Hello,

We are a start-up that rents small machines to nurseries and vineyards. We need a radio-controlled, battery-driven cargo carrier that runs on rubber tracks between the rows and on tyres over paved yards, so that paving does not wear out the tracks. We plan on 40 a year, and the first ten must be with growers next spring.

It carries 200 kg. One person changes it over from the radio, fully loaded, within 30 seconds. It should do at least 2 km/h, climb a 15 degree slope loaded and stay put there with the power off. We want three hours of loaded driving on level ground from one charge. Our chargers are 48 V, and the motors may total 2,400 W. Stones of 80 mm must pass under the belly.

The load floor needs at least 950 x 600 mm clear, with sides at least 200 mm high while driving. Crates are slid on from either long side without being lifted over anything, from benches 750 mm high, so the floor must not stand higher than that during loading.

It travels in our van standing on its tracks: at most 1,450 mm long, 1,350 wide and 1,000 high. The van's ramp and winch limit it to 260 kg empty.

It lives outdoors in rain, mud, dust and summer sun. A stop button on the machine must cut the drive power, and the machine must stop by itself if the radio link is lost. Growers' mechanics should be able to set tracks and chains with ordinary tools.

We can pay about 11,000 dollars a unit for parts and assembly at this volume. We have no money for tooling that only pays off at thousands. How it is made, and by whom, is up to you.

Kind regards

The designer's answer:

**What the loads come to**

I budget 200 kg empty, but size everything for 230 kg in case it grows. With the payload that is 430 kg, or 4,218 N.

- Slope: 4,218 x sin 15° = 1,092 N, plus a tenth of the load square to the slope for soft ground, 407 N: about 1,500 N.
- Uneven yard: two diagonal tyres carry everything, 2,109 N each.
- Skid turn on tyres, friction 0.7, tyres 796 mm apart lengthwise and 938 across: 0.7 x 4,218 x 0.398 / 0.938 = 1,253 N a side.

**Getting from tracks to tyres**

| Option | At the brief's limits | Verdict |
|---|---|---|
| Bolt-on wheels | 430 kg must be jacked by hand | not in 30 s |
| Tyres on vertical slides with their own motors | 1,500 N at 2 km/h is 833 W, or 1,070 W at the motors with 78% efficient gearing; tracks and tyres together 2,140 W | fits 2,400 W barely; four more motors and drivers; leads cross moving joints |
| Tyres on arms that swing about the tracks' end wheels | one motor per track drives both; chain centres stay constant | chosen, mainly for cost |

The arms rest 60° above level and swing 150° to straight down. Each carries a 300 mm tyre about 200 mm from the pivot, which lifts the tracks by about 145 mm. Chains of 21:23 teeth in front and 18:23 behind make the tyres roll 2.4% faster than the tracks, so both may touch the ground together.

**Across the width**

A closed hull, 444 mm wide with its belly at 100 mm, sits between 150 mm tracks at 640 mm centres. The tyres stand outside. Over the hub studs this makes 1,186 mm. The four road-wheel axles on each side span 470 mm, so the ground sees 4,218 N / (2 x 0.15 x 0.47 m²) = 30 kPa.

**Two drives on one axis**

The pivot tube turns track sprocket and chain wheel; the arms' cross shaft runs through it. A worm reducer set directly on the tube would need a bore over 50 mm, and a size 63 unit has 25. A 17:51 spur pair therefore puts the track reducer 102 mm above the axis. One reducer size serves all four drives, again for cost.

| Axis | Needed | Available | Transmission and structure |
|---|---|---|---|
| Each track, 60:1 | slope: 750 N x 0.134 m = 100 Nm; tyre turn: 1,253 N x 0.15 m x 21/23 = 172 Nm | 150 Nm rated, 300 peak | wheel chain in the turn, with one tyre a side on the ground: 188 Nm / 46.6 mm = 4.0 kN, against 17.8 kN for 08B |
| Each arm pair, 2,160:1 | at touch-down, payload centred: 2,109 N x 0.195 m = 411 Nm; about 560 with the tyres dragging at friction 0.7, to be tested | 560 Nm rated, 650 peak | duplex 10B chain: 650 Nm / 91 mm = 7.1 kN, against 44.5 kN |

The 3,000 rpm track motor gives 50 rpm at the sprocket, and 14 teeth of 60 mm make 0.7 m/s. The arms turn at 8.3°/s, so the full swing takes 18 s.

A diagonal tyre load acts 251 mm outside the wall bearing: 529 Nm. A second bearing, 64 mm further in, takes 8.3 kN. At the gear keyway the tube sees 430 Nm on 7.1 cm³, or 61 MPa. The keyway's notch about doubles that to 130, against some 160 that 7075 bears in lasting rotation, and less when anodised. Four pillars tie the inner bearing's plate to the wall housing, so both bearings share one axis.

Turning while only two diagonal tyres carry the machine is harder on them. The side force adds 0.7 x 2,109 N x 0.35 m = 517 Nm at the pivot, which puts 16.3 kN on the inner bearing and 18.4 kN on the wall's; the tube sees 129 MPa at the track keyway, or about 270 at its notch: under the yield of about 500, but past the fatigue strength. How many such turns it lasts has to be worked out before release; if too few, it must be steel. Both bearings are therefore 6210s, with a static rating of about 23 kN. A slimmer 6910 inside would get 14.9 kN against about 11.8, and a 6010 in the wall 17.0 kN against about 16. The inner 6210 sits 12 mm deep in its plate; its other 8 mm stand out toward the track gear, whose dish takes in the last 2.4 mm.

Each arm is a fork. The outer plate takes the swing torque; the inner one rides on the pivot tube and holds the axle's other end.

**Pieces at 40 a year**

Nothing here justifies moulds or dies. In steel, deck top and hull sides (2 and 3 mm) would weigh about 34 kg against 17 kg in aluminium, and use over half of the 30 kg in hand.

| Pieces | Material | Process and what it asks |
|---|---|---|
| Hull, deck, drive webs | 5052-H32 | laser, brake, weld; hull walls bored in line afterwards |
| End frames, gates | 6063-T6 tube, 30 x 30 x 2 | sawn, drilled, welded |
| Track frames, arm plates | 6061-T6 | laser-cut outlines; seats in the arm plates milled |
| Road wheels, rollers, housings | 6061-T6, anodised | turned |
| Pivot tubes, wheel hubs, swing sprockets | 7075-T6, anodised | turned and milled |
| Pinions, track gears, swing shafts, arm hubs | 42CrMo4 | turned; teeth cut, bores broached |
| End-wheel discs | acetal | turned, keyways broached |
| Cross shafts | hardened shaft steel | sawn, flats and keyways milled |

All four corners share pivot tube, wall housing, arm plates and arm hub, which makes batches of 160.

Bought: tracks, tyres and rims, chains, motors, reducers, bearings, seals, hinges, latches, battery, drivers and switches.

**A deck that loads from both sides**

The deck is 770 x 1,150 mm. Fixed end frames stand 390 mm high and hinged gates 240 mm. Lift-off sides would need somewhere to go during loading; these drop outward on stopped hinges. With the arms up, the tyres stand in their way, so they open only on the tyres. A switch under each gate blocks tracks and arms while it is open.

**Power, stop and leads**

The pack holds 48 V x 40 Ah = 1,920 Wh. Level driving takes 422 N x 0.7 m/s / 0.66 = 450 W, so about four hours. The drivers' peak is 2 x 50 + 2 x 6 = 112 A, under the pack's 120 A and the 125 A fuse.

The mushroom switch cuts the 48 V to drives and electronics. Loss of radio drops the contactor, which also disables the drivers and lets the spring brakes close. No lead crosses an arm or wheel joint. Ties on the hull walls hold leads clear of gears and chains. Lamps and gate switches plug in under the deck.

**Assembly and setting**

1. Weld hull, deck, frames and gates; bore the hull walls; paint.
2. Fit rollers, track frames and pivot tubes with both their bearings, and stand the swing sprockets in the hull.
3. Lower in the right track drive, then the arm drives, then the left track drive and the rear support plates.
4. Pass the cross shafts through and fit their chains.
5. Fit track sprockets, tracks and outer road wheels, then arms and tyres.
6. Fit battery and board plate, then deck, frames and gates.

A jack screw under each upper roller tensions the track from outside. The wheel axles sit 5 mm off centre in flanges that turn from hole to hole to tension their chains. The arm reducers slide in slots.

**Check against the brief**

| Target | Verdict |
|---|---|
| 200 kg payload | not fully shown: the pivot bearings bear even a turn on two diagonal tyres, 18.4 of about 23 kN, but the tubes' life, the arm forks and the deck have still to be calculated; to be tested |
| Change-over in 30 s, loaded | 18 s with the payload centred; missed with 200 kg on one half of the floor: with the tyres dragging 564 mm from the middle, one arm pair needs 560 x (1 + 126 / 564) = 685 Nm, past its peak of 650. The swing chains must gear down further, for which the 30 s leave time; to be tested loaded, with the payload off centre too |
| 2 km/h | met, 2.5 km/h |
| 15° slope | torque met by calculation, 100 of 150 Nm; rocking back on the 470 mm track base to be tested with tall or off-centre loads; 200 kg on the floor's lower half puts the common centre 200 x 270 / 430 = 126 mm off, and at about 0.5 m height the slope adds 134 mm: 260 mm, past the edge at 235, so on the tracks alone the slope is missed. The controller therefore lets the carrier drive on its tracks only while both pairs of arms hold their tyres low over the ground, to catch the carrier 398 + 195 = 593 mm from its middle; a tilt sensor would act too late at a crest. How low they must be has still to be found. Only a held key on the radio frees the tracks with the arms up, to take the empty carrier into the van |
| Holding on the slope | spring brakes, which must each hold 546 N x 0.134 m / 60 = 1.2 Nm at the motor; their torque has yet to be specified; to be tested |
| Three hours | about four calculated; to be tested |
| 48 V, 2,400 W | met: 2 x 1,000 + 2 x 200 W |
| 80 mm stones | met, 100 mm under the hull, and 85 mm under the jack screws at their lowest setting |
| Load floor, sides | met: 1,090 x 710 mm clear, 240 mm |
| Floor at most 750 mm up in loading | met, about 660 mm on the tyres |
| Loading from both long sides | met only with the arms down; the open gate's rail stands about 15 mm above the floor, still below a 750 mm bench; a bench with a closed front stops at the hub studs, 208 mm from the deck, and there it is missed until a loading board closes the gap; reaching 100 mm on to the floor, the board would fall 90 mm in 308, or 16°, and that slope and the board's hold have to be worked out with full crates |
| Van size | met standing on tracks, arms up: 1,302 x 1,186 x 905 mm |
| 260 kg empty | estimate 200, possibly 230 kg; to be weighed |
| Rain, mud, dust, sun | seals, deck gasket and filtered vents; to be tested |
| Stop button, radio loss | provided; to be tested |
| Setting with ordinary tools | met for tracks and wheel chains; missed for the swing chains: deck and board plate must come off, and each chain covers two of its reducer's four screws; an idler on each chain's slack run, set through a plugged hole in the hull, must take over, and room for it has to be worked out |
| No large-volume tooling | met |
| First ten next spring | not shown; suppliers' delivery times have to be asked for |
| 11,000 dollars | not costed; parts and assembly must be priced before release; the limit decided the shared track and tyre drive, the single reducer size and the common corner pieces |

Trade-offs I accept:

- A hard turn on the tyres exceeds the track drives' rated torque, so it must be short. The time the motors stand has still to be worked out, and the controller set to it.
- The swing chain pulls 51 mm outside the arm reducer's nearer bearing. With bearings 78 mm apart that is 7.14 x (1 + 51/78) = 11.8 kN, against an assumed static rating near 14.6 kN. The supplier must confirm it before release; otherwise the swing shaft needs another bearing beyond the chain.
- The tyres have no brakes of their own; they hold through their chains.
- Taking out the battery means lifting off the deck and the board plate.
- In mid-swing, and with the tyres held low, the carrier is about 1,500 mm long.

**Still to do**

The model that follows has none of these changes yet.

1. Program the rule for the low tyres, and find their height at the foot and crest of a 15° ramp, with 200 kg on the floor's lower half.
2. Gear the swing chains down further, and place the idlers and their holes.
3. Build the loading board and try it with full crates.

The first two hold up its release; the board can follow, but must go out with the first carrier.

design.py (build123d, millimetres) builds the pieces and their assembly, and ends with product, the parts list, where each made piece names the folder of its shop programs. Its other words: bodies: what moves as one, the first standing still; joins: how the copies of a body hold; joints: a tree, each at 0 in the pose drawn; stops: copies that meet at the end of a range; couples: gears, screws, belts and cables; rolls: how it runs on the floor; cables: drawn only; order: each copy with the way it comes from, and how far; show: about six seconds of the product at work; along: threaded on before the wire is fixed; carries: the load of its use; yearly: how many are made in a year; spec: the ratings, loads, sizes and flows of such a product; drives: what moves each axis; tools: tool points with their payload. Part 1 of 4:

FILE: design.py
"""Wheel-track cargo carrier: two rubber tracks, four chain-driven tyres on swing arms, and a railed deck with drop sides."""
import math

from build123d import *


# Stock
SHEET, SHEET_R = 2.66, 3  # thickness and inside bend radius
WALL = 4.76
EDGE_BREAK = 0.4  # on the cut edges that a hand meets
CLEAR = {4: 4.5, 5: 5.5, 6: 6.6, 8: 9, 10: 11, 12: 13.5}  # clearance holes
PITCH = {3: 0.5, 4: 0.7, 5: 0.8, 6: 1, 8: 1.25, 10: 1.5, 12: 1.75}
CLINCH_HOLE = {4: 5.4, 5: 6.4, 6: 8.7, 8: 10.5}
COUNTERSINK = 2.24  # the head of an ISO 10642 screw, in diameters
SLIP = 0.02  # off a shaft that slides into its seat
HUB_PLAY, HEX_LEAD = 0.06, 1  # in a hub that slides on to a key or a hexagon, and the chamfer that leads it on
PRESS, WHEEL_PRESS, CUP_PRESS = 0.02, 0.03, 0.04  # interference of a ball bearing, of one in a wheel that the sun warms, and of a needle cup or seal
FRONT, REAR = -1, 1  # along y

# Deck
DECK_W, DECK_L, DECK_Z = 770, 1150, 515
FASCIA_H, LIP_L, LIP_ANGLE = 85, 62, 40
SKIRT_H, SKIRT_FLAT, SKIRT_DEEP = 60, 325, 447  # side fascia: depth, and where it starts and ends deepening
LAMP_X, LAMP_Z, LAMP_SCREW, FASCIA_HOLE = 300, 459, 30, 16
BEARER_L, BEARER_H, BEARER_PITCH, CLEAT = 414, 20, 390, 25
GASKET_T, GASKET_GAP, GASKET_W = 8, 5.5, 14  # foam, squeezed by 31%
HANGER_Y, HANGER_Z, HANGER_W, HANGER_FOOT = 280, 435, 50, 40
HANGER_GAP, HANGER_SHIM = 1.9, (56, 64)  # on each side of the hull; the gauge of each shim is picked to fill it
KNEE_L, KNEE_ROOT, KNEE_TIP, KNEE_CLIP = 158, 90, 30, 6
END_BAR_L, END_BAR_Y, END_BAR_MITRE = 761.5, 556.8, 6  # under each end frame, mitred to clear the side bends
GATE_SWITCH, SWITCH_GAP, SWITCH_BOSS = (368, 470), 0.5, (20, 12)  # under each gate's bottom rail

# End frames and gates
RAIL, RAIL_WALL, RAIL_R = 30, 2, 2.5
FRAME_H, FRAME_CLIP, FRAME_POST_X = 390, 130, 180
FRAME_BOLTS_X = (-306, -123, 123, 306)
FRAME_SLEEVE = 14
FRAME_Y = (DECK_L - RAIL) / 2
MITRE = 22.5
UPRIGHT_X = (DECK_W - RAIL) / 2
UPRIGHT_L = FRAME_H - FRAME_CLIP - RAIL / 2 * math.tan(math.radians(MITRE))
CLIP_RUN = FRAME_H - RAIL / 2 - UPRIGHT_L
GATE_H, GATE_L, GATE_POST_Y, GATE_SWING = 240, 1084, 208, 155
HINGE_Y, HINGE_W, HINGE_H, HINGE_T, HINGE_PIN, HINGE_SCREW = 352, 60, 58, 2.5, 7, 18
LATCH_Y, LATCH_Z = 500, DECK_Z + GATE_H - RAIL / 2
LATCH_T, KEEPER_T, LEVER_PIN, LOOP_PIN, LOOP_BAR = 1.5, 2, (0, 11.5), (-16, 8), 50  # shut, the loop lies 3.5 past centre
LATCH_BITE, KEEPER_W, KEEPER_LIP = 0.04, 16, 7  # the threaded loop is set to pull on its keeper with 300 N
LATCH_SCREWS = [(x, y) for x in (-30, 2) for y in (-9.5, 9.5)]
KEEPER_SCREWS = [(FRAME_Y - LATCH_Y, y) for y in (-10, 10)]
HINGE_NUT, LATCH_NUT = (5, 7, 12), (3, 5, 9)  # rivet nuts: thread, outside and length

# Hull
HULL_W, HULL_L, HULL_Z, NOSE = 444, 1050, 100, 45
HULL_H = DECK_Z - SHEET - GASKET_GAP - HULL_Z
HULL_FLANGE = 25
WALL_OUT, WALL_IN, FLOOR_Z = HULL_W / 2, HULL_W / 2 - WALL, HULL_Z + SHEET
PANEL_Z, PANEL_PITCH, STOP_SCREW, SOCKET_SCREW = 350, 100, 25, 20
STOP_HOLE, STOP_TRAVEL, GAUGE_CUT, SOCKET_CUT = 22, 10, (52, 28), (27, 21)
LEAD_Y, LEAD_Z = 470, LAMP_Z  # sockets of the lamps and the gate switches
AERIAL_X, AERIAL_Z, AERIAL_L, AERIAL_TILT = 100, 320, 125, 45  # on the rear wall, reaching out past the fascia
VENT_Z, VENT_D, VENT_SLOT, VENT_PITCH = 455, 76, 6, 10  # behind the fascias
FAN, FAN_T, FAN_SCREW, FILTER_T = 80, 25, 71.5, 6

# Track and running gear
TRACK_X, TRACK_W, TRACK_T, TRACK_PITCH, TRACK_LINKS = 320, 150, 12, 60, 40
TRACK_CORD, RIB_H, BLOCK_H, BLOCK = 6.6, 11, 14, 27  # depth of the cords, rib and centre block
RIDGE_W, RIDGE_H = 14, 1  # between the ribs
LUG_H, LUG_W, LUG_ROOT, LUG_TIP, LUG_PLAY = 16, 62, 26, 12, 2  # drive lugs, and their play to each flank of a sprocket
PIVOT_Y, PIVOT_Z = 398, 205
END_R, END_TEETH, FIRST_LUG = {FRONT: 127, REAR: 108}, {FRONT: 14, REAR: 12}, 14  # the first lug lies so many degrees above the front pivot
ROAD_R, ROADS_Y = 62, (-235, -78, 78, 235)
ROAD_Z = BLOCK_H + TRACK_T + ROAD_R
ROLLER_R, ROLLER_Y, ROLLER_Z = 50, 135, {FRONT: 303, REAR: 291}
ROLLER_TRAVEL = (265, 380)  # sets the path of the 2400 track from 2394 to 2435
WHEEL_IN, WHEEL_OUT = 32, 67  # faces of road wheels and rollers, from the middle of the track
WHEEL_RECESS, WHEEL_BOSS_R, WHEEL_RIM, WHEEL_HOLES = 5, 29, 8, 12
WHEEL_BACK_RIM, WHEEL_HOLLOWS = 6, [(46, 11), (56, 26)]  # in the inner face: diameter of the boss, and depth
ROAD_HOLE, ROLLER_HOLE = (43, 6), (35.5, 5)  # circle radius and drill
CAP_D, CAP_T, CAP_NECK, AXLE_STUD, STUD_L, STUD_RELIEF = 36, 8, 5, 27, 23, (9.4, 3)
TRACK_FRAME_T = 9.53
SPROCKET_T, SPROCKET_WEB, SPROCKET_HUB, SPROCKET_HOLES = 50, 8, 72, {FRONT: (70, 48), REAR: (60, 36)}  # holes: circle radius and diameter
STANDOFF_D, STANDOFFS = 30, [(-180, 146), (0, 146), (180, 146), (0, 268)]
STANDOFF_FOOT, STANDOFF_BOLT = (56, 6), 140
DISC_OUT, DISC_FLOOR = 60, 42  # rim and dish of an end disc, from the middle of the track
JACK_X, JACK_Z, JACK_L, JACK_BLOCK = 240, 216, 150, (30, 40, 24)
ROLLER_RAIL, RAIL_CHANNEL, RAIL_END = (44, 160, 16), (26, 10.5, 6.5), 8  # the channel's width, depth and corners
SLIDE_NUT, ROLLER_FLANGE, ROLLER_SCREW = (25, 28, 9.53), (44, 12), 185

# Ball bearings: bore, outside, width
B6204, B6904, B6205, B6210, B6810 = (20, 47, 14), (20, 37, 9), (25, 52, 15), (50, 90, 20), (50, 65, 7)
NEEDLE, SEAL = (30, 37, 20), (55, 72, 8)
WHEEL_BEARING_X = WHEEL_OUT - CAP_NECK - B6204[2]

# Roller chains to ISO 606: pitch, roller, width of a tooth, height of a plate
CHAIN_08B, CHAIN_10B = (12.7, 8.51, 7.2, 11.8), (15.875, 10.16, 9, 14.7)
ROW_PITCH = 16.59  # between the two strands of a 10B-2
CHAIN_FLANK, SEAT_PLAY = 25, 0.1

# Arms and wheels
ARM_L, ARM_ANGLE, ARM_SWING = 204.5, 60, 150
CHAIN_X, TOOTH_W, HUB_TEETH = 530, CHAIN_08B[2], 23
CHAIN_TEETH, CHAIN_LINKS = {FRONT: 21, REAR: 18}, {FRONT: 54, REAR: 52}
CHAIN_HUB, CHAIN_SCREW_X = 58, 514
INNER_X, INNER_T, INNER_RADII = 401, 12.7, (70, 50)
OUTER_X, OUTER_T, OUTER_RADII, OUTER_EDGE = 541, 15.88, (82, 60), 1.5
POCKET_AT, INNER_POCKET, OUTER_POCKET = 106, (92, 7), (112, 10)  # in the faces toward the tyre
HUB_D, HUB_FLANGE, HUB_T, HUB_PCD, HUB_IN, HUB_BOSS = 44, 80, 8, 58, 535.8, (40, 5)
HUB_OUT = OUTER_X + OUTER_T + HUB_T
HUB_END = HUB_OUT + HUB_BOSS[1]
HUB_WASHER = (13, 35, 5)  # DIN 6340, hardened: it bridges the hub's hexagon
THRUST_D, THRUST_T = 56, 1.52
RETAINER_D, RETAINER_BORE, RETAINER_PCD = 88, 60, 77
AXLE_D, AXLE_PCD = 25, 52
FLANGE_D, FLANGE_T, FLANGE_NOSE, FLANGE_NOSE_D, FLANGE_SUNK, FLANGE_BORE = 66, 12, 10.6, 33, 6, 16
FLANGE_PILOT = OUTER_T - FLANGE_SUNK
# An axle lies off the middle of its two flanges, which turn with it from hole to hole to tension the chain: 199.5 to 209.5 between centres
ECCENTRIC, FLANGE_HOLES, FLANGE_SKEW, FLANGE_ANGLE = 5, 12, 7.5, {FRONT: 247.5, REAR: 187.5}
TYRE_X, TYRE_R, TYRE_W, TREAD_H, TYRE_LUGS = 469, 150, 100, 8, 16
RIM_R, RIM_LIP, RIM_W, RIM_T, RIM_PCD, RIM_PILOT, RIM_BOLTS = 76, 88, 94, 6, 110, 88, 5
WHEEL_FLANGE, WHEEL_BARREL, WHEEL_COLLAR, WHEEL_SPROCKET_PCD = (132, 8), 60, (78, 14), 68
WHEEL_BEARINGS_X = (INNER_X + INNER_T + FLANGE_T + FLANGE_NOSE, OUTER_X + FLANGE_SUNK - FLANGE_T - FLANGE_NOSE - B6205[2])

# Pivots and drives, as distances from the middle of the hull
TUBE_D, TUBE_BORE, TUBE_IN, TUBE_OUT, TUBE_NECK, TUBE_HEX, CHAIN_SEAT_X = 50, 35, 139, 534, 49.8, 45, 505.5
TUBE_FLOAT = 0.3  # between its two bearings
SHAFT_D, SHAFT_HEX, SHAFT_END = NEEDLE[0], 27, HUB_END - 1  # it ends inside the hubs, so that their nuts clamp them to its shoulders
SUPPORT_X, SUPPORT_T = 140, 15.88
SUPPORT_OUT = SUPPORT_X + SUPPORT_T
SUPPORT_SEAT = 12  # the rest of the inner bearing stands out, and reaches into the track gear's dish
SUPPORT_FACE = SUPPORT_OUT - SUPPORT_SEAT + B6210[2]
HOUSING_D, HOUSING_FLANGE, HOUSING_T, HOUSING_IN, HOUSING_OUT, SHOULDER_X = 106, 204, 7, 208, 240, 228
HOUSING_FIT, HOUSING_SEAT = 0.04, 0.5  # both walls are bored and faced in line after welding
HOUSING_X = WALL_OUT - HOUSING_SEAT
PILLAR_D, PILLAR_R, PILLAR_SPIGOT, PILLAR_SEAT = 18, 90, 13, 3.5
GEAR_HUB_L = SHOULDER_X - B6210[2] - SUPPORT_FACE
MODULE, PINION_TEETH, GEAR_TEETH, BACKLASH, GEAR_W, GEAR_WEB, GEAR_RIM_R, GEAR_HOLES = 3, 17, 51, 0.15, 26, 6, 66, (50, 24)
CENTRES = MODULE * (PINION_TEETH + GEAR_TEETH) / 2
REDUCER_W, REDUCER_HUB, REDUCER_BORE, REDUCER_SPIGOT, REDUCER_PCD = 103, 112, 25, 80, 95  # NMRV 063 output face
WORM_OFFSET, REDUCER_INPUT, TRACK_WORM, ARM_WORM = 63, 95, 20, 60
REDUCER_X = SUPPORT_X - REDUCER_W / 2
PINION_TAIL, PINION_COLLAR, PINION_W = 3, 16, GEAR_W + 2
GEAR_OFFSET = REDUCER_HUB / 2 + PINION_COLLAR + (PINION_W - GEAR_W) / 2  # from the middle of a reducer to its gear
MOTOR, MOTOR_L, MOTOR_PCD, MOTOR_SPIGOT, MOTOR_SHAFT, MOTOR_FLANGE = 80, 180, 90, 70, 19, 8  # 80 mm servo flange
SWING_TEETH, SWING_LINKS, SWING_W = (36, 10), 50, CHAIN_10B[2]
SWING_X, SWING_AT = 82, (-203.6, 7)  # an arm reducer's middle, and its axis from the pivot
SWING_HUB, SWING_HUB_L, SET_SCREW_Z, SWING_HOLES = 55, 70, -31, (54, 46)
SWING_RIM_W, SWING_SHROUD = SWING_W + ROW_PITCH, 165  # the shroud between the rows clears the chain's plates to ISO 606
SWING_ASIDE = [0, 120, -8]  # where the front sprocket waits on the floor for its shaft, clear of the right track drive's way in
WEB_T, WEB_SLOT, WEB_THROAT = 7.94, 5, 40
WEB_OUT = SWING_X - REDUCER_W / 2 - WALL
SHIM, SHIM_NOSE, CAM, CAM_T, CAM_OFFSET = 92, 60, 30, 9.53, (2.5, 105)
DOG_R, DOG_ANGLE = 48, 90 + ARM_SWING / 2
LIMIT_LEAD = 12  # degrees from each end of the swing to its limit switch, which the dog's leading edge trips just past that end
MAGNET, MAGNET_SUNK, ENCODER_T, ENCODER_L = (8, 12), 10, 6, 36
# DIN 6885 keys: width, height, length, depth in the shaft, distance of the middle
GEAR_KEY, TRACK_KEY = (14, 9, 40, 5.5, 186), (14, 9, 80, 5.5, TRACK_X)
ARM_KEY, PINION_KEY = (8, 7, 70, 4, (SWING_W - SWING_HUB_L) / 2), (8, 7, 70, 4, PINION_TAIL + REDUCER_HUB / 2)
ARM_KEY_RUN, ARM_KEY_ANGLES = -SWING_HUB_L, (0, 240)
# Retaining rings in DIN 471 grooves: shaft, groove, thickness, groove width
CLIP_50, CLIP_25 = (50, 47, 2, 2.15), (25, 23.9, 1.2, 1.3)

# Battery bay and electrics
BATTERY = (380, 165, 210)
BAY_Y, BAY_FLANGE, BAY_SCREW = 108, 25, (150, 123)
BAY_NOTCH, BAY_TONGUE = (140, 325), (40, 360)  # half width and height; the track motors slide back through the notch
TRAY_H, STRAP_W, STRAP_H, STRAP_SCREW = 20, 50, 40, 25
BATTERY_TOP = FLOOR_Z + SHEET + BATTERY[2]
PLATE, PLATE_Z = (340, 560), 420
PLATE_TOP, EAR_T, TERMINAL_H = PLATE_Z + SHEET, 3, 18
# On the board plate: middle, and screws from there
UNITS = {
    "Track driver": ((0, 0), [(x, y) for x in (-93, 93) for y in (-56, 56)]),
    "Front arm driver": ((90, -215), [(-53, 0), (53, 0)]),
    "Rear arm driver": ((-90, 215), [(-53, 0), (53, 0)]),
    "Fuse holder": ((-135, -25), [(0, -48), (0, 48)]),
    "Fuse block": ((135, 20), [(0, -44), (0, 44)]),
    "Contactor": ((-85, -240), [(-38, 0), (38, 0)]),
    "Precharge resistor": ((-85, -178), [(-32, 0), (32, 0)]),
    "Precharge relay": ((-148, -175), [(0, -23), (0, 23)]),
    "Brake chopper": ((-5, -210), [(0, -58), (0, 58)]),
    "Plus bar": ((-60, -125), [(-50, 0), (50, 0)]),
    "Minus bar": ((60, -125), [(-50, 0), (50, 0)]),
    "Converter": ((-90, 135), [(-42, 0), (42, 0)]),
    "Receiver": ((0, 125), [(-28, 0), (28, 0)]),
}
BOARD, BOARD_AT, BOARD_LIFT = (140, 90, 1.6), (95, 195), 10
BOARD_HOLES = [(x * (BOARD[0] / 2 - 5), y * (BOARD[1] / 2 - 5)) for x in (-1, 1) for y in (-1, 1)]
BOARD_PLUGS = {"supply": (-37, -34), "contactor": (-23, -34), "right lamp": (-9, -34), "left lamp": (5, -34), "track bus": (20, -34), "arm bus": (36, -34),
               "front low": (-37, 34), "front high": (-23, 34), "rear low": (-9, 34), "rear high": (5, 34), "front encoder": (21, 34), "rear encoder": (37, 34),
               "receiver": (-59, 8), "precharge": (51, -34), "right gate": (-51, 34), "left gate": (53, 34)}
# Cable ties on the walls keep the leads out of the open gears and chains
TIE_MOUNT, TIE_STRAP, TIE_RUN = (19, 1.5, 4), (3.6, 1), 10  # side, base and height; width and thickness; a lead turns in so far before it
LEAD_LOOP, CHARGE_LOOP, LOOM_LOOP = 4.2, 6.2, 11.2
LOOM_SEATS = [(2.5, 0), (-3, 0), (-0.7, 3.7)]  # an arm's motor, Hall and limit leads in one loop
TIE_Z, GAUGE_TIE_X, LOOM_TIE_X, LAMP_TIE_Y, LIMIT_TIE = 432, -55, 68, 330, (230, 270)

UP = (Align.CENTER, Align.CENTER, Align.MIN)
DOWN = (Align.CENTER, Align.CENTER, Align.MAX)


def polar(radius, angle):
    return radius * math.cos(math.radians(angle)), radius * math.sin(math.radians(angle))


def circle_of(radius, count, start=0):
    return [polar(radius, start + 360 * k / count) for k in range(count)]


def outline(corners, plane=Plane.XY):
    """A sketch through corners (u, v) or (u, v, fillet radius)."""
    with BuildSketch(plane) as sketch:
        Polygon(*[c[:2] for c in corners], align=None)
        for u, v, *radius in corners:
            if radius:
                fillet(sketch.vertices().sort_by_distance((u, v, 0))[0], radius[0])
    return sketch.sketch


def both_ways(half):
    """The corners of an outline that is symmetric about u = 0, from those of one half."""
    return half + [(-c[0], *c[1:]) for c in reversed(half)]


def turned(corners, origin=0):
    """The half section of a turned piece through corners (diameter, z) or (diameter, z, chamfer); z counts from origin."""
    with BuildSketch(Plane.XZ) as sketch:
        Polygon(*[(d / 2, z - origin) for d, z, *_ in corners], align=None)
        for d, z, *edge in corners:
            if edge:
                chamfer(sketch.vertices().sort_by_distance((d / 2, z - origin, 0))[0], edge[0])
    return sketch.sketch


def folded(line, plane, t=SHEET, r=SHEET_R):
    """The section of a bent sheet that lies to the left of line."""
    ways = [(Vector(b) - Vector(a)).normalized() for a, b in zip(line, line[1:])]
    near, far = [], []
    for point, a, b in zip(line, ways[:1] + ways, ways + ways[-1:]):
        across = Vector(point) + Vector(-a.Y - b.Y, a.X + b.X) * (t / (1 + a.dot(b)))
        radii = [] if a is b else [r + t, r] if a.cross(b).Z > 0 else [r, r + t]
        near.append((*point, *radii[:1]))
        far.append((across.X, across.Y, *radii[1:]))
    return outline(near + far[::-1], plane)


def tapped(d, depth):
    """The room of a blind tapped hole below z = 0, with its pilot and the drill's point."""
    pilot, deep = round(d - PITCH[d], 1), depth + 3 * PITCH[d]
    with BuildPart() as hole:
        revolve(turned([(0, 0), (d, 0), (d, -depth), (pilot, -depth), (pilot, -deep), (0, -deep - 0.3 * pilot)]), Axis.Z)
    return hole.part


def key_seat(key, shaft, origin=0, run=0):
    """The room of a key in a shaft along z, on its +x side; run lengthens it along z."""
    w, h, length, depth, z = key
    with BuildPart() as seat:
        with BuildSketch(Plane.YZ.offset(shaft / 2 - depth)):
            with Locations((0, z - origin + run / 2)):
                SlotOverall(length + abs(run), w, rotation=90)
        extrude(amount=h)
    return seat.part


def keyway_top(key, bore):
    return round(bore / 2 + key[1] - key[3] + 0.3, 1)


def keyway(key, bore):
    """The room of a broached keyway through a hub along z, on its +x side."""
    with BuildPart() as way:
        Box(keyway_top(key, bore), key[0], 400, align=(Align.MIN, Align.CENTER, Align.CENTER))
    return way.part


def hexagon_bore(flats):
    """The room of a broached hexagon through a hub along z, with a flat toward +x."""
    with BuildPart() as bore:
        with BuildSketch():
            RegularPolygon((flats + HUB_PLAY) / 2, 6, major_radius=False, rotation=30)
        extrude(amount=100, both=True)
    return bore.part


def six_flats(flats, length):
    """What six flats and their lead-in take off the end of a shaft, from their shoulder at z = 0 up; one faces +x."""
    with BuildPart() as hexagon:
        with BuildSketch():
            RegularPolygon(flats / 2, 6, major_radius=False, rotation=30)
        extrude(amount=length)
        chamfer(hexagon.edges().group_by(Axis.Z)[-1], HEX_LEAD)
    with BuildPart() as waste:
        Cylinder(flats, length, align=UP)
        add(hexagon.part, mode=Mode.SUBTRACT)
    return waste.part


def wrapped(wheels):
    """For each wheel (u, v, radius) inside a band, anticlockwise: the angles at which the band meets and leaves it."""
    leave = [math.degrees(math.atan2(b[1] - a[1], b[0] - a[0]) - math.acos((a[2] - b[2]) / math.dist(a[:2], b[:2])))
             for a, b in zip(wheels, wheels[1:] + wheels[:1])]
    return [(leave[k - 1], leave[k - 1] + (leave[k] - leave[k - 1]) % 360) for k in range(len(wheels))]


def on_wheel(wheel, angle, lift=0):
    return Vector(wheel[:2]) + Vector(polar(wheel[2] + lift, angle))


def band(wheels, lift=0):
    """The area inside a band that lies lift above the wheels."""
    arcs = [[on_wheel(w, a, lift) for a in (meet, (meet + leave) / 2, leave)] for w, (meet, leave) in zip(wheels, wrapped(wheels))]
    with BuildSketch() as sketch:
        with BuildLine():
            for arc, following in zip(arcs, arcs[1:] + arcs[:1]):
                ThreePointArc(*arc)
                Line(arc[2], following[0])
        make_face()
    return sketch.sketch


def links_along(wheels, teeth, count, seat):
    """The places of a band's links, with x pointing outward, when one sits at the angle seat on the first wheel; and the angle of a link on each wheel."""
    wraps = wrapped(wheels)
    arcs = [(leave - meet) * z / 360 for (meet, leave), z in zip(wraps, teeth)]
    straights = [(on_wheel(b, leave) - on_wheel(a, leave)).length for a, b, (_, leave) in zip(wheels, wheels[1:] + wheels[:1], wraps)]
    pitch = sum(straights) / (count - sum(arcs))
    s, places, seats = (seat - wraps[0][0]) * teeth[0] / 360 % 1, [], []
    for wheel, z, (meet, leave), arc, straight in zip(wheels, teeth, wraps, arcs, straights):
        seats.append((meet + s * 360 / z) % (360 / z))
        while s < arc + straight / pitch:
            angle = min(meet + s * 360 / z, leave)
            places.append(Location(on_wheel(wheel, angle) + Vector(polar(max(s - arc, 0) * pitch, leave + 90)), (0, 0, angle)))
            s += 1
        s -= arc + straight / pitch
    return places, seats


def pitch_radius(chain, teeth):
    return chain[0] / 2 / math.sin(math.pi / teeth)


def tip_radius(chain, teeth):
    return round(pitch_radius(chain, teeth) + 0.28 * chain[1], 1)


def chain_run(chain, teeth, far, count, seat):
    """The links of a chain from a sprocket at the origin to one at far."""
    return links_along([(0, 0, pitch_radius(chain, teeth[0])), (*far, pitch_radius(chain, teeth[1]))], teeth, count, seat)


TRACK_WHEELS = [(-PIVOT_Y, PIVOT_Z, END_R[FRONT]), (ROADS_Y[0], ROAD_Z, ROAD_R), (ROADS_Y[-1], ROAD_Z, ROAD_R),
                (PIVOT_Y, PIVOT_Z, END_R[REAR]), (ROLLER_Y, ROLLER_Z[REAR], ROLLER_R), (-ROLLER_Y, ROLLER_Z[FRONT], ROLLER_R)]
TRACK_TEETH = [math.tau * (r + TRACK_CORD) / TRACK_PITCH for *_, r in TRACK_WHEELS]
TRACK_PLACES, TRACK_SEATS = links_along(TRACK_WHEELS, TRACK_TEETH, TRACK_LINKS, 180 - FIRST_LUG)
RIDGE_PLACES, _ = links_along(TRACK_WHEELS, TRACK_TEETH, TRACK_LINKS, 180 - FIRST_LUG + 180 / TRACK_TEETH[0])
KEY_ANGLE = {FRONT: FIRST_LUG, REAR: TRACK_SEATS[3]}
AXLE_AT = {end: tuple(Vector(ARM_L, 0) + polar(ECCENTRIC, angle))[:2] for end, angle in FLANGE_ANGLE.items()}
WHEEL_CHAIN = {end: chain_run(CHAIN_08B, (CHAIN_TEETH[end], HUB_TEETH), AXLE_AT[end], CHAIN_LINKS[end], KEY_ANGLE[end] - ARM_ANGLE) for end in (FRONT, REAR)}
SWING_CHAIN = chain_run(CHAIN_10B, SWING_TEETH, SWING_AT, SWING_LINKS, ARM_ANGLE)


def spur_teeth(teeth, plane):
    """An involute gear of 20 degrees with a tooth on +x."""
    pitch_r, pressure = MODULE * teeth / 2, math.radians(20)
    base, root, tip = pitch_r * math.cos(pressure), pitch_r - 1.25 * MODULE, pitch_r + MODULE

    def half_tooth(r):
        roll = math.acos(min(base / r, 1))
        return math.degrees((math.pi * MODULE / 2 - BACKLASH) / (2 * pitch_r) + math.tan(pressure) - pressure - math.tan(roll) + roll)

    start = max(base, root)
    radii = [start + (tip - start) * (k / 4) ** 2 for k in range(5)]
    with BuildSketch(plane) as sketch:
        with BuildLine():
            for k in range(teeth):
                a, step = 360 * k / teeth, 360 / teeth
                for side in (-1, 1):
                    Spline(*[polar(r, a + side * half_tooth(r)) for r in radii])
                    if start > root:
                        Line(polar(root, a + side * half_tooth(root)), polar(start, a + side * half_tooth(start)))
                ThreePointArc(*[polar(tip, a + side * half_tooth(tip)) for side in (-1, 0, 1)])
                ThreePointArc(polar(root, a + half_tooth(root)), polar(root, a + step / 2), polar(root, a + step - half_tooth(root)))
        make_face()
    return sketch.sketch


def chain_gaps(chain, teeth):
    """A chain sprocket's teeth, tip radius, radius to the middle of a seat, radius of the seat, and flank angle."""
    return teeth, tip_radius(chain, teeth), pitch_radius(chain, teeth), chain[1] / 2 + SEAT_PLAY, CHAIN_FLANK


def lug_gaps(end):
    """The same for a track sprocket: its flanks lie parallel to those of the lugs, and the seat begins below their tips."""
    flank, half = math.atan((LUG_ROOT - LUG_TIP) / 2 / LUG_H), LUG_TIP / 2 + LUG_PLAY
    return END_TEETH[end], END_R[end] - 0.2, END_R[end] - LUG_H + half * math.tan(flank), half / math.cos(flank), math.degrees(flank)


def toothed(gaps, plane=Plane.XY):
    """A sprocket with a seat on +x."""
    teeth, tip, middle, seat, flank = gaps
    apex, mouth = middle - seat / math.sin(math.radians(flank)), tip + 1
    gap = outline([(apex, 0, seat), *[(mouth, side * (mouth - apex) * math.tan(math.radians(flank))) for side in (-1, 1)]])
    with BuildSketch(plane) as sketch:
        Circle(tip)
        with PolarLocations(0, teeth):
            add(gap, mode=Mode.SUBTRACT)
    return sketch.sketch


def chain_teeth(chain, teeth, plane=Plane.XY):
    return toothed(chain_gaps(chain, teeth), plane)


def roller_chain(chain, places):
    _, roller, tooth, height = chain
    pins, inside, plate = [place.position for place in places], tooth / 2 + 0.3, 1.8
    with BuildPart() as loop:
        with Locations(*pins):
            Cylinder(roller / 2, 2 * (inside + plate) + 0.6)
        for first in (0, 1):
            for side in (-1, 1):
                with BuildSketch(Plane.XY.offset(side * (inside + first * plate))):
                    for a, b in zip(pins[first::2], (pins + pins[:1])[first + 1::2]):
                        SlotCenterPoint(tuple((a + b) / 2)[:2], tuple(b)[:2], height - first)
                extrude(amount=side * plate)
    return loop.part


# Hull


def make_hull_tub():
    l = HULL_L / 2
    with BuildPart() as tub:
        half = [(l - NOSE, 0), (l, NOSE), (l, HULL_H), (l - HULL_FLANGE, HULL_H)]
        extrude(folded([(-y, z) for y, z in reversed(half)] + half, Plane.YZ), WALL_IN, both=True)
        with BuildSketch(Plane.XZ.offset(l).shift_origin((0, -l, PANEL_Z - HULL_Z))):
            RectangleRounded(*GAUGE_CUT, 1)
            with Locations((-PANEL_PITCH, 0)):
                Circle(STOP_HOLE / 2)
                with GridLocations(2 * STOP_SCREW, 0, 2, 1):
                    Circle(CLEAR[5] / 2)
            with Locations((PANEL_PITCH, 0)):
                RectangleRounded(*SOCKET_CUT, 2)
                with GridLocations(2 * SOCKET_SCREW, 0, 2, 1):
                    Circle(CLINCH_HOLE[4] / 2)
        extrude(amount=-SHEET, mode=Mode.SUBTRACT)
        with BuildSketch(Plane.XZ.shift_origin((0, 0, VENT_Z - HULL_Z))):
            for v in range(-3 * VENT_PITCH, 4 * VENT_PITCH, VENT_PITCH):
                with Locations((0, v)):
                    SlotOverall(int(math.sqrt(VENT_D ** 2 - (2 * v) ** 2)) - 4, VENT_SLOT)
            with GridLocations(FAN_SCREW, FAN_SCREW, 2, 2):
                Circle(CLEAR[4] / 2)
        extrude(amount=l, both=True, mode=Mode.SUBTRACT)
        with BuildSketch(Plane.XZ.shift_origin((0, 0, AERIAL_Z - HULL_Z))):
            with GridLocations(2 * AERIAL_X, 0, 2, 1):
                Circle(12.4 / 2)
        extrude(amount=-l, mode=Mode.SUBTRACT)
    return tub.part


PILLARS, HOUSING_SCREWS = circle_of(PILLAR_R, 4, 45), circle_of(PILLAR_R, 6)


def make_hull_side():
    l, bend = HULL_L / 2, SHEET_R + SHEET
    with BuildPart() as side:
        with BuildSketch():
            add(outline(both_ways([(l - NOSE, 0, bend), (l, NOSE, bend), (l, HULL_H, bend)])))
            with Locations((0, -HULL_Z)):
                with Locations((-PIVOT_Y, PIVOT_Z), (PIVOT_Y, PIVOT_Z)):
                    Circle(HOUSING_D / 2, mode=Mode.SUBTRACT)
                    with Locations(*PILLARS):
                        Circle((PILLAR_D + 1) / 2, mode=Mode.SUBTRACT)
                    with Locations(*HOUSING_SCREWS):
                        Circle(CLINCH_HOLE[8] / 2, mode=Mode.SUBTRACT)
                with Locations(*STANDOFFS):
                    Circle(CLEAR[12] / 2, mode=Mode.SUBTRACT)
                with Locations((-LEAD_Y, LEAD_Z), (LEAD_Y, LEAD_Z)):
                    Circle(12 / 2, mode=Mode.SUBTRACT)  # M12 x 1.5
                with Locations((-HANGER_Y, HANGER_Z), (HANGER_Y, HANGER_Z)):
                    Circle(CLINCH_HOLE[8] / 2, mode=Mode.SUBTRACT)
        extrude(amount=WALL)
        chamfer(side.faces().sort_by(Axis.Z)[-1].outer_wire().edges(), EDGE_BREAK)
        with Locations(*[(y, PIVOT_Z - HULL_Z, WALL) for y in (-PIVOT_Y, PIVOT_Y)]):
            Hole((HOUSING_FLANGE + 1) / 2, HOUSING_SEAT)
    return side.part


def make_bulkhead():
    h, (notch, low), (tongue, high) = PLATE_Z - FLOOR_Z, BAY_NOTCH, BAY_TONGUE
    with BuildPart() as bulkhead:
        extrude(folded([(BAY_FLANGE, h), (0, h), (0, 0)], Plane.YZ), WALL_IN, both=True)
        with BuildSketch(Plane.XZ):
            add(outline(both_ways([(tongue, high - FLOOR_Z, 10), (tongue, low - FLOOR_Z, 10), (notch, low - FLOOR_Z, 10), (notch, h + 1)])))
            with Locations((-105, 125), (105, 125)):
                RectangleRounded(130, 120, 25)
            with Locations((0, BATTERY_TOP + STRAP_SCREW - FLOOR_Z)):
                Circle(CLINCH_HOLE[6] / 2)
        extrude(amount=BAY_FLANGE, both=True, mode=Mode.SUBTRACT)
        with Locations(*[(x, BAY_SCREW[1] - BAY_Y, h) for x in (-BAY_SCREW[0], BAY_SCREW[0])]):
            Hole(CLINCH_HOLE[5] / 2, SHEET)
    return bulkhead.part


def make_battery_tray():
    x, y, bend = BATTERY[0] / 2 + SHEET_R + SHEET, BATTERY[1] / 2 + SHEET_R + SHEET, SHEET_R + SHEET
    with BuildPart() as tray:
        extrude(folded([(-y, TRAY_H), (-y, 0), (y, 0), (y, TRAY_H)], Plane.YZ), x - bend, both=True)
        extrude(folded([(-x, TRAY_H), (-x, 0), (x, 0), (x, TRAY_H)], Plane.XZ), y - bend, both=True)
        with BuildSketch():
            RectangleRounded(BATTERY[0] - 50, BATTERY[1] - 40, 20)
        extrude(amount=SHEET, mode=Mode.SUBTRACT)
    return tray.part


def make_battery_strap():
    with BuildPart() as strap:
        extrude(folded([(-BAY_Y, STRAP_H), (-BAY_Y, 0), (BAY_Y, 0), (BAY_Y, STRAP_H)], Plane.YZ), STRAP_W / 2, both=True)
        with BuildSketch(Plane.XZ):
            with Locations((0, STRAP_SCREW)):
                SlotCenterToCenter(6, CLEAR[6], rotation=90)
        extrude(amount=BAY_Y, both=True, mode=Mode.SUBTRACT)
    return strap.part


UNIT_SCREWS = [(x + dx, y + dy) for (x, y), screws in UNITS.values() for dx, dy in screws]
PLATE_SCREWS = [(x * BAY_SCREW[0], y * BAY_SCREW[1]) for y in (-1, 1) for x in (-1, 1)]
BOARD_POSTS = [(BOARD_AT[0] + x, BOARD_AT[1] + y) for x, y in BOARD_HOLES]


def make_board_plate():
    with BuildPart() as plate:
        with BuildSketch():
            RectangleRounded(*PLATE, 12)
        extrude(amount=SHEET)
        for places, d in ((UNIT_SCREWS, CLINCH_HOLE[4]), (PLATE_SCREWS, CLEAR[5]), (BOARD_POSTS, 4.2)):
            with Locations(*places):
                Hole(d / 2)
    return plate.part


LIMITS = [polar(DOG_R, a) for a in (DOG_ANGLE + LIMIT_LEAD, DOG_ANGLE - ARM_SWING - LIMIT_LEAD)]
CAM_AT = (SWING_AT[0] + SHIM_NOSE + CAM / 2 - polar(*CAM_OFFSET)[0], SWING_AT[1])
REDUCER_SCREWS = circle_of(REDUCER_PCD / 2, 4, 45)


def make_drive_web():  # spans from bulkhead to end wall, and carries an arm reducer in slots that tension its chain
    (u, v), back, floor, low = SWING_AT, BAY_Y + SHEET - PIVOT_Y, FLOOR_Z - PIVOT_Z, 30
    top, throat, wall, nose = v + 55, WEB_THROAT / 2, HULL_L / 2 - SHEET - PIVOT_Y, NOSE - SHEET * (2 - math.sqrt(2))
    with BuildPart() as web:
        with BuildSketch():
            add(outline([(back, floor), (wall - nose, floor, SHEET_R), (wall, floor + nose, SHEET_R), (wall, low), (u + 100, low, 20), (u + 60, top, 10), (u + throat, top, 3),
                         (u + throat, v - throat, throat - 1), (u - throat, v - throat, throat - 1), (u - throat, top, 3), (back, top)]))
            Circle(SHAFT_D / 2 + 3, mode=Mode.SUBTRACT)
            with Locations((-20, -60)):
                RectangleRounded(190, 45, 20, mode=Mode.SUBTRACT)
            with Locations(*[(u + x, v + y) for x, y in REDUCER_SCREWS]):
                SlotCenterToCenter(WEB_SLOT, CLEAR[8], mode=Mode.SUBTRACT)
            with Locations(CAM_AT):
                Circle(CLEAR[8] / 2, mode=Mode.SUBTRACT)
        extrude(amount=WEB_T)
        with Locations(*LIMITS):
            Hole(12 / 2)  # M12 x 1
    return web.part


def make_reducer_shim():
    with BuildPart() as shim:
        with BuildSketch():
            with Locations((0, (SHIM_NOSE - SHIM / 2) / 2)):
                RectangleRounded(SHIM, SHIM_NOSE + SHIM / 2, 12)
            Circle(REDUCER_SPIGOT / 2 + 0.2, mode=Mode.SUBTRACT)
            for angle in (45, 135):
                SlotCenterToCenter(REDUCER_PCD, CLEAR[8], rotation=angle, mode=Mode.SUBTRACT)
        extrude(amount=WALL)
    return shim.part


def make_step_cam():  # one of its six flats holds an arm reducer's shim against the pull of the chain
    with BuildPart() as cam:
        with BuildSketch() as hexagon:
            with Locations(polar(*CAM_OFFSET)):
                RegularPolygon(CAM / 2, 6, major_radius=False, rotation=30)
            fillet(hexagon.vertices(), 2)
        extrude(amount=CAM_T)
        Hole(8 / 2)  # M8
    return cam.part


RAIL_Z = JACK_Z + JACK_BLOCK[2]


def make_roller_rail():  # welded to the outside of the wall; y points up
    (width, length, height), (channel, depth, corner), slot = ROLLER_RAIL, RAIL_CHANNEL, CLEAR[12]
    with BuildPart() as rail:
        Box(width, length, height, align=(Align.CENTER, Align.MIN, Align.MIN))
        with BuildSketch():
            with Locations((0, RAIL_END + length)):
                RectangleRounded(channel, 2 * length, corner)
        extrude(amount=depth, mode=Mode.SUBTRACT)
        with BuildSketch(Plane.XY.offset(height)):
            SlotCenterToCenter(2 * (ROLLER_TRAVEL[1] - RAIL_Z), slot, rotation=90)
        extrude(amount=depth - height - 0.5, mode=Mode.SUBTRACT)
    return rail.part


def make_slide_nut():
    with BuildPart() as slide:
        with BuildSketch():
            RectangleRounded(*SLIDE_NUT[:2], 4)
        extrude(amount=SLIDE_NUT[2])
        Hole(12 / 2)  # M12
    return slide.part


def make_deck_cleat():  # a deck bearer rests on it
    with BuildPart() as cleat:
        Box(CLEAT, CLEAT, RAIL)
    return cleat.part


def make_jack_block():
    with BuildPart() as block:
        with Locations((WALL_OUT - JACK_X, 0)):
            Box(*JACK_BLOCK, align=(Align.MIN, Align.CENTER, Align.MIN))
        Hole(12 / 2)  # M12
    return block.part


# Deck, end frames and gates
GATE_SWITCHES = [(side * GATE_SWITCH[0], GATE_SWITCH[1]) for side in (-1, 1)]


def deck_blank():
    """The deck as it leaves the brake."""
    l, w, bend, gap = DECK_L / 2, DECK_W / 2, SHEET_R + SHEET, 0.5
    lip_in, lip_down = polar(LIP_L, 90 - LIP_ANGLE)
    inset, knee = SHEET + gap, math.tan(math.radians(LIP_ANGLE / 2))
    deep = FASCIA_H + lip_down - 2
    with BuildPart() as deck:
        half = [(l - lip_in, -FASCIA_H - lip_down), (l, -FASCIA_H), (l, 0)]
        extrude(folded(both_ways(half), Plane.YZ), w, both=True)
        with Locations((-w, 0), (w, 0)):
            Box(2 * bend, DECK_L, bend + 1, align=DOWN, mode=Mode.SUBTRACT)
        extrude(folded(both_ways([(w, -bend - 1), (w, 0)]), Plane.XZ), l - bend, both=True)
        skirt = both_ways([(l - inset, -bend - 1), (l - inset, inset * knee - FASCIA_H, SHEET_R),
                           (l - inset - (deep - FASCIA_H + inset * knee) * lip_in / lip_down, -deep),
                           (SKIRT_DEEP, -deep, 10), (SKIRT_FLAT, -SKIRT_H, 10)])
        for x in (-w, w - SHEET):
            extrude(outline(skirt, Plane.YZ.offset(x)), SHEET, dir=(1, 0, 0))
        with BuildSketch(Plane.YZ):
            with Locations(*[(y + dy, -HINGE_SCREW) for y in (-HINGE_Y, HINGE_Y) for dy in (-HINGE_SCREW, HINGE_SCREW)]):
                Circle(HINGE_NUT[1] / 2)
        extrude(amount=w, both=True, mode=Mode.SUBTRACT)
        with BuildSketch(Plane.XZ.shift_origin((0, 0, LAMP_Z - DECK_Z))):
            Circle(FASCIA_HOLE / 2)
            with GridLocations(2 * LAMP_X, 0, 2, 1):
                Circle(FASCIA_HOLE / 2)  # passes the lamp's plug
                with GridLocations(2 * LAMP_SCREW, 0, 2, 1):
                    Circle(CLEAR[4] / 2)
        extrude(amount=l, mode=Mode.SUBTRACT)
        for x in FRAME_BOLTS_X:
            with Locations((x, -FRAME_Y), (x, FRAME_Y)):
                Hole(CLEAR[8] / 2, SHEET)
        with Locations(*GATE_SWITCHES):
            Hole(CLEAR[12] / 2, SHEET)
    return deck.part


def cut_edges(sheet, radius):
    """The edges round that skin of a bent sheet whose bends have this radius."""
    bends = [face for face in sheet.faces().filter_by(GeomType.CYLINDER) if math.isclose(face.radius, radius)]
    folds = [edge for face in bends for edge in face.edges().filter_by(GeomType.LINE) if edge.length > 2 * SHEET]
    skin = [face for face in sheet.faces() if any(edge in folds for edge in face.edges())]
    return [edge for face in skin for edge in face.outer_wire().edges() if edge not in folds]


def make_deck():  # its cut edges are broken by hand, outside and inside the lower rim; its four corners are welded shut and dressed
    bend, seam = SHEET_R + SHEET, DECK_L / 2 - polar(LIP_L, 90 - LIP_ANGLE)[0]
    with BuildPart() as deck:
        add(deck_blank())
        outside = [edge for edge in cut_edges(deck.part, bend) if edge.length > SHEET / 2 and edge.center().Z < -bend]
        inside = [edge for edge in cut_edges(deck.part, SHEET_R) if abs(edge.center().Y) < seam]
        chamfer(outside + inside, EDGE_BREAK)
    return deck.part


def make_switch_boss():  # welded under the deck and tapped M12 x 1 for a gate switch
    return ring(12, *SWITCH_BOSS)


def make_deck_hanger():
    drop = DECK_Z - SHEET - HANGER_Z
    with BuildPart() as hanger:
        extrude(folded([(HANGER_FOOT, drop), (0, drop), (0, -15)], Plane.XZ), HANGER_W / 2, both=True)
        with BuildSketch(Plane.YZ):
            SlotCenterToCenter(4, CLEAR[8], rotation=90)
        extrude(amount=SHEET, both=True, mode=Mode.SUBTRACT)
    return hanger.part


def make_hanger_shim():
    with BuildPart() as shim:
        with BuildSketch():
            with Locations((0, HANGER_SHIM[1] / 2 - 15)):
                RectangleRounded(*HANGER_SHIM, 4)
            Circle(CLEAR[10] / 2, mode=Mode.SUBTRACT)
        extrude(amount=HANGER_GAP)
    return shim.part


def make_deck_knee():  # carries the deck's overhang to the hull wall
    with BuildPart() as knee:
        extrude(outline([(0, -KNEE_ROOT, 3), (KNEE_L, -KNEE_TIP, 3), (KNEE_L, -KNEE_CLIP), (KNEE_L - KNEE_CLIP, 0), (KNEE_CLIP, 0), (0, -KNEE_CLIP)]), SHEET)
    return knee.part


def make_deck_gasket():
    length = HULL_L - 2 * (SHEET_R + SHEET)
    with BuildPart() as gasket:
        with BuildSketch():
            RectangleRounded(HULL_W, length, 3)
            RectangleRounded(HULL_W - 2 * GASKET_W, length - 2 * GASKET_W, 3, mode=Mode.SUBTRACT)
        extrude(amount=GASKET_T)
    return gasket.part


# Each tube of the rails: length on its centre line, mitres at its ends, depth, and holes (x, z, diameter) in its +y face, and the (x, z) of its sleeved bolts
TUBES = {
    "Frame upright": dict(length=UPRIGHT_L, mitres=(0, MITRE), holes=[(LATCH_Z - DECK_Z + y, 0, LATCH_NUT[1]) for _, y in KEEPER_SCREWS]),
    "Frame diagonal": dict(length=CLIP_RUN * math.sqrt(2), mitres=(-MITRE, MITRE)),
    "Frame top rail": dict(length=2 * (UPRIGHT_X - CLIP_RUN), mitres=(-MITRE, MITRE)),
    "Frame bottom rail": dict(length=DECK_W - 2 * RAIL, bolts=[(DECK_W / 2 - RAIL + x, 0) for x in FRAME_BOLTS_X]),
    "Frame post": dict(length=FRAME_H - 2 * RAIL),
    "Gate top rail": dict(length=GATE_L, holes=[(GATE_L / 2 + e * (LATCH_Y + x), z, LATCH_NUT[1]) for e in (-1, 1) for x, z in LATCH_SCREWS]),
    "Gate bottom rail": dict(length=GATE_L, holes=[(GATE_L / 2 + y + dy, HINGE_SCREW - RAIL / 2, HINGE_NUT[1])
                                                   for y in (-HINGE_Y, HINGE_Y) for dy in (-HINGE_SCREW, HINGE_SCREW)]),
    "Gate post": dict(length=GATE_H - 2 * RAIL),
    "Deck bearer": dict(length=BEARER_L, depth=BEARER_H),
    "Deck end bar": dict(length=END_BAR_L, mitres=(END_BAR_MITRE, -END_BAR_MITRE), bolts=[(END_BAR_L / 2 + x, FRAME_Y - END_BAR_Y) for x in FRAME_BOLTS_X]),
}


def tube(length, mitres=(0, 0), depth=RAIL, holes=(), bolts=()):
    """A length of square tube along x from 0; a positive mitre moves the cut's +y side toward +x."""
    start, end = (RAIL * math.tan(math.radians(m)) for m in mitres)
    with BuildPart() as rail:
        with BuildSketch(Plane.YZ.offset(-RAIL)):
            RectangleRounded(RAIL, depth, RAIL_R)
            RectangleRounded(RAIL - 2 * RAIL_WALL, depth - 2 * RAIL_WALL, RAIL_R - RAIL_WALL, mode=Mode.SUBTRACT)
        extrude(amount=length + 2 * RAIL)
        extrude(outline([(-start, -RAIL), (length - end, -RAIL), (length + end, RAIL), (start, RAIL)]), RAIL, both=True, mode=Mode.INTERSECT)
        for x, z, d in holes:
            with Locations(Location((x, RAIL / 2, z), (-90, 0, 0))):
                Hole(d / 2, RAIL / 4)
        for x, z in bolts:
            with Locations(Location((x, -RAIL / 2, z), (90, 0, 0))):
                Hole(CLEAR[8] / 2)
                Hole(FRAME_SLEEVE / 2, RAIL / 4)
    return rail.part


def make_frame_upright():
    return tube(**TUBES["Frame upright"])


def make_frame_diagonal():
    return tube(**TUBES["Frame diagonal"])


def make_frame_top_rail():
    return tube(**TUBES["Frame top rail"])


def make_frame_bottom_rail():
    return tube(**TUBES["Frame bottom rail"])


def make_frame_sleeve():  # keeps a bolt from crushing the bottom rail; its weld is dressed flush
    d, length = FRAME_SLEEVE - 0.1, RAIL - RAIL_WALL
    with BuildPart() as part:
        revolve(turned([(8.5, 0, 0.4), (d, 0, 0.4), (d, length, 1.5), (8.5, length, 0.4)]), Axis.Z)
    return part.part

def make_frame_nut():  # the same in a deck end bar, tapped M8
    d, length = FRAME_SLEEVE - 0.1, RAIL - RAIL_WALL
    with BuildPart() as part:
        revolve(turned([(8, 0), (d, 0, 0.4), (d, length, 1.5), (8, length)]), Axis.Z)
    return part.part


def make_frame_post():
    return tube(**TUBES["Frame post"])


def make_gate_top_rail():
    return tube(**TUBES["Gate top rail"])


def make_gate_bottom_rail():
    return tube(**TUBES["Gate bottom rail"])


def make_gate_post():
    return tube(**TUBES["Gate post"])


def make_deck_bearer():
    return tube(**TUBES["Deck bearer"])


def make_deck_end_bar():
    return tube(**TUBES["Deck end bar"])


def hinge_leaf(way, knuckles):
    """A leaf on the plane z = 0 that reaches toward way along y; the pin lies along x."""
    with BuildPart() as leaf:
        with BuildSketch():
            with Locations((0, way * HINGE_H / 4)):
                RectangleRounded(HINGE_W, HINGE_H / 2, 3)
            with Locations((-HINGE_SCREW, way * HINGE_SCREW), (HINGE_SCREW, way * HINGE_SCREW)):
                Circle(5.2 / 2, mode=Mode.SUBTRACT)
        extrude(amount=HINGE_T)
        with Locations((0, 0, HINGE_PIN)):
            Cylinder(5.7, HINGE_W, rotation=(0, 90, 0), mode=Mode.SUBTRACT)
        for x, length in knuckles:
            with BuildSketch(Plane.YZ.offset(x)):
                Polygon((0, HINGE_PIN), (0, 1), (way * 7, 1), (way * 5, HINGE_PIN), align=None)
                with Locations((0, HINGE_PIN)):
                    Circle(5.5)
            extrude(amount=length / 2, both=True)
    return leaf.part


def make_hinge_base():
    with BuildPart() as base:
        add(hinge_leaf(-1, [(-HINGE_W * 3 / 8, HINGE_W / 4), (HINGE_W * 3 / 8, HINGE_W / 4)]))
        with Locations((0, 0, HINGE_PIN)):
            Cylinder(5.9 / 2, HINGE_W, rotation=(0, 90, 0))
    return base.part


def make_hinge_leaf():
    knuckle, seat = HINGE_W / 2 - 0.3, HINGE_PIN - HINGE_T
    with BuildPart() as leaf:
        add(hinge_leaf(1, [(0, knuckle)]))
        with BuildSketch(Plane.YZ):  # a heel that lands on the base, and keeps the open gate off the track
            with Locations(Location((0, HINGE_PIN), -GATE_SWING)):
                Polygon((0, 0), (-2, 4.5), (-8, 2 - seat), (-8, -seat), (-3, -seat), align=None)
        extrude(amount=knuckle / 2, both=True)
        with Locations((0, 0, HINGE_PIN)):
            Cylinder(6 / 2, HINGE_W, rotation=(0, 90, 0), mode=Mode.SUBTRACT)
    return leaf.part


def make_latch_base():
    with BuildPart() as base:
        with BuildSketch():
            with Locations((-14, 0)):
                RectangleRounded(42, 28, 3)
            with Locations(*LATCH_SCREWS):
                Circle(3.4 / 2, mode=Mode.SUBTRACT)
        extrude(amount=LATCH_T)
        for side in (-1, 1):
            with BuildSketch(Plane.XZ.offset(side * 3)):
                with Locations(LEVER_PIN):
                    Circle(4)
                    Rectangle(8, LEVER_PIN[1], align=(Align.CENTER, Align.MAX))
            extrude(amount=side * LATCH_T)
            with BuildSketch(Plane.XZ.offset(side * 3)):
                with Locations(LEVER_PIN):
                    Circle(3.9 / 2)
            extrude(amount=side * 3.6)
        with BuildSketch(Plane.XZ):  # an eye for a pin or padlock over the lever
            with Locations((-25, 20)):
                Circle(4)
                Rectangle(8, 20, align=(Align.CENTER, Align.MAX))
                Circle(2, mode=Mode.SUBTRACT)
        extrude(amount=LATCH_T / 2, both=True)
    return base.part


def make_latch_lever():
    with BuildPart() as lever:
        with BuildSketch(Plane.XZ):
            with Locations((-22, LEVER_PIN[1])):
                SlotCenterToCenter(44, 9)
            with Locations(LEVER_PIN):
                Circle(4 / 2, mode=Mode.SUBTRACT)
            with Locations(LOOP_PIN):
                Circle(5)
                Circle(4.6 / 2, mode=Mode.SUBTRACT)
        extrude(amount=6.2, both=True)
        with Locations((-38, 0)):
            Box(50, 9.4, 40, align=(Align.MIN, Align.CENTER, Align.MIN), mode=Mode.SUBTRACT)
        with Locations((-35.5, 0, LATCH_T)):
            Box(9, 12.4, LEVER_PIN[1] - 4.5, align=UP)  # lands on the base past centre
    return lever.part


def make_latch_grip():
    with BuildPart() as grip:
        with BuildSketch(Plane.XY.offset(LEVER_PIN[1])):
            with Locations((-54, 0)):
                RectangleRounded(26, 28, 6)
            with Locations((-55.5, 0)):
                RectangleRounded(13, 18, 2.5, mode=Mode.SUBTRACT)
        extrude(amount=3.5, both=True)
        add(make_latch_lever(), mode=Mode.SUBTRACT)
    return grip.part


def make_latch_loop():
    with BuildPart() as loop:
        with BuildSketch(Plane.XY.offset(LOOP_PIN[1])):
            add(outline([(10, 0, 6), (LOOP_BAR + 2, -22, 7), (LOOP_BAR + 2, 22, 7)]))
            offset(amount=-4, mode=Mode.SUBTRACT)
        extrude(amount=2, both=True)
        fillet(loop.edges().filter_by(Plane.XY), 1.5)
        with Locations((LOOP_PIN[0], 0, LOOP_PIN[1])):
            Cylinder(3.6 / 2, 36, rotation=(0, 90, 0), align=UP)
            Cylinder(7 / 2, 9, rotation=(90, 0, 0))
            Cylinder(4.5 / 2, 13, rotation=(90, 0, 0))
    return loop.part


def make_latch_keeper():
    face = LOOP_BAR - 2 + LATCH_BITE
    with BuildPart() as keeper:
        with BuildSketch():
            with Locations((KEEPER_SCREWS[0][0] - 2, 0)):
                RectangleRounded(24, 32, 6)
            with Locations(*KEEPER_SCREWS):
                Circle(3.4 / 2, mode=Mode.SUBTRACT)
        extrude(amount=KEEPER_T)
        extrude(folded([(face, KEEPER_T), (face, LOOP_PIN[1] + 2.1), (face + KEEPER_LIP, LOOP_PIN[1] + 2.1)], Plane.XZ, KEEPER_T, 1), KEEPER_W / 2, both=True)
    return keeper.part


# Running gear


def make_track():
    with BuildPart() as link:  # x points outward from the inner face
        rib = [(TRACK_T - 1, TRACK_W / 2), (TRACK_T + 2, TRACK_W / 2), (TRACK_T + RIB_H, TRACK_W / 2 - 22)]
        extrude(outline(rib + [(x, -z) for x, z in reversed(rib)], Plane.XZ), 7, both=True)
        extrude(outline([(TRACK_T - 1, -7), (TRACK_T + RIB_H, -3.5), (TRACK_T + RIB_H, 3.5), (TRACK_T - 1, 7)]), TRACK_W, both=True, mode=Mode.INTERSECT)
        with BuildSketch(Plane.YZ.offset(TRACK_T - 2)):
            Rectangle(BLOCK + 2, BLOCK + 2)
        with BuildSketch(Plane.YZ.offset(TRACK_T + BLOCK_H)):
            Rectangle(BLOCK - 2, BLOCK - 2)
        loft()
        extrude(outline([(TRACK_T, -LUG_ROOT / 2), (0, -LUG_ROOT / 2), (-LUG_H, -LUG_TIP / 2), (-LUG_H, LUG_TIP / 2), (0, LUG_ROOT / 2), (TRACK_T, LUG_ROOT / 2)]),
                BLOCK / 4, both=True)
        extrude(outline([(2, -LUG_ROOT / 2), (0, -LUG_ROOT / 2), (-LUG_H, -LUG_TIP / 2), (-LUG_H, LUG_TIP / 2), (0, LUG_ROOT / 2), (2, LUG_ROOT / 2)]),
                LUG_W / 2, both=True)
    with BuildPart() as track:
        with BuildSketch():
            add(band(TRACK_WHEELS, TRACK_T))
            add(band(TRACK_WHEELS), mode=Mode.SUBTRACT)
        extrude(amount=TRACK_W / 2, both=True)
        with Locations(*TRACK_PLACES):
            add(link.part)
        with Locations(*[place * Pos(X=TRACK_T) for place in RIDGE_PLACES]):
            Box(2 * RIDGE_H, RIDGE_W, TRACK_W - 4)
        split(bisect_by=Plane.XZ, keep=Keep.BOTTOM)  # the floor flattens the blocks that it carries
    return track.part


def make_track_frame():
    outer, inner = ROADS_Y[3], ROADS_Y[2]
    foot, arch, top, notch = ROAD_Z - 26, 112, 292, 232
    edge = [(inner - 42, arch, 15), (inner - 24, foot, 20), (inner + 24, foot, 20), (inner + 42, arch, 15),
            (outer - 42, arch, 15), (outer - 24, foot, 20), (outer + 36, foot, 22), (outer + 3, 124, 20), (outer + 18, 165, 45),
            (215, top, 12), (ROLLER_Y + 43, top, 8), (ROLLER_Y + 43, notch, 28), (ROLLER_Y - 39, notch, 28), (ROLLER_Y - 39, top, 8)]
    cross = [(0, 22, 5), (54, 66, 4), (64, 56, 4), (16, 0, 10), (64, -56, 4), (54, -66, 4), (0, -22, 5)]
    with BuildPart() as frame:
        with BuildSketch():
            add(outline(both_ways(edge)))
            with Locations((0, (STANDOFFS[1][1] + STANDOFFS[3][1]) / 2)):
                add(outline(cross + [(-y, z, r) for y, z, r in reversed(cross[1:-1])]), mode=Mode.SUBTRACT)
        extrude(amount=TRACK_FRAME_T)
        chamfer(frame.edges().filter_by(Plane.XY), EDGE_BREAK)
        with Locations(*STANDOFFS):
            Hole(12.4 / 2)
        with Locations(*[(y, ROAD_Z) for y in ROADS_Y]):
            Hole((B6204[0] + 0.3) / 2)
    return frame.part


def stud_end(shoulder, length):
    """Corners of an M12 stud with its relief, from a shoulder at that z to the axis."""
    d, width = STUD_RELIEF
    return [(d, shoulder), (d, shoulder + width), (12, shoulder + width), (12, shoulder + length, 1.2), (0, shoulder + length)]


STANDOFF_L = TRACK_X - TRACK_FRAME_T / 2 - WALL_OUT
ROAD_SHOULDER = WHEEL_BEARING_X + B6204[2] - 1


def make_standoff():  # a steel bolt from inside the hull clamps it between wall and track frame
    (foot, foot_t), bore = STANDOFF_FOOT, 12.5
    with BuildPart() as standoff:
        revolve(turned([(bore, 0), (foot, 0, 0.5), (foot, foot_t, 1), (STANDOFF_D, foot_t), (STANDOFF_D, STANDOFF_L, 0.5), (bore, STANDOFF_L)]), Axis.Z)
    return standoff.part


def make_road_axle():
    half = [(B6204[0] - SLIP, ROAD_SHOULDER, 0.5), *stud_end(ROAD_SHOULDER, AXLE_STUD)]
    with BuildPart() as axle:
        revolve(turned([(d, -z, *edge) for d, z, *edge in reversed(half)] + half), Axis.Z)
    return axle.part


def sleeve(outside, bore, length):
    with BuildPart() as part:
        revolve(turned([(bore, 0, 0.4), (outside, 0, 0.4), (outside, length, 0.4), (bore, length, 0.4)]), Axis.Z)
    return part.part


SPACER_D, SPACER_BORE = 25, B6204[0] + 0.2  # to bear on inner rings only


def make_road_spacer():
    length = WHEEL_IN - TRACK_FRAME_T / 2
    with BuildPart() as spacer:
        revolve(turned([(SPACER_BORE, 0, 0.4), (28, 0, 0.4), (28, length - 2), (SPACER_D, length - 2), (SPACER_D, length, 0.4), (SPACER_BORE, length, 0.4)]), Axis.Z)
    return spacer.part


def make_roller_spacer():
    return sleeve(SPACER_D, SPACER_BORE, 2 * WHEEL_IN)


def make_bearing_spacer():  # between the two inner rings of a wheel
    return sleeve(SPACER_D, SPACER_BORE, WHEEL_BEARING_X - WHEEL_IN - B6904[2])


def make_bearing_cap():
    with BuildPart() as cap:
        revolve(turned([(12.5, 0), (28, 0), (28, CAP_NECK), (CAP_D, CAP_NECK), (CAP_D, CAP_T, 2), (12.5, CAP_T)]), Axis.Z)
    return cap.part
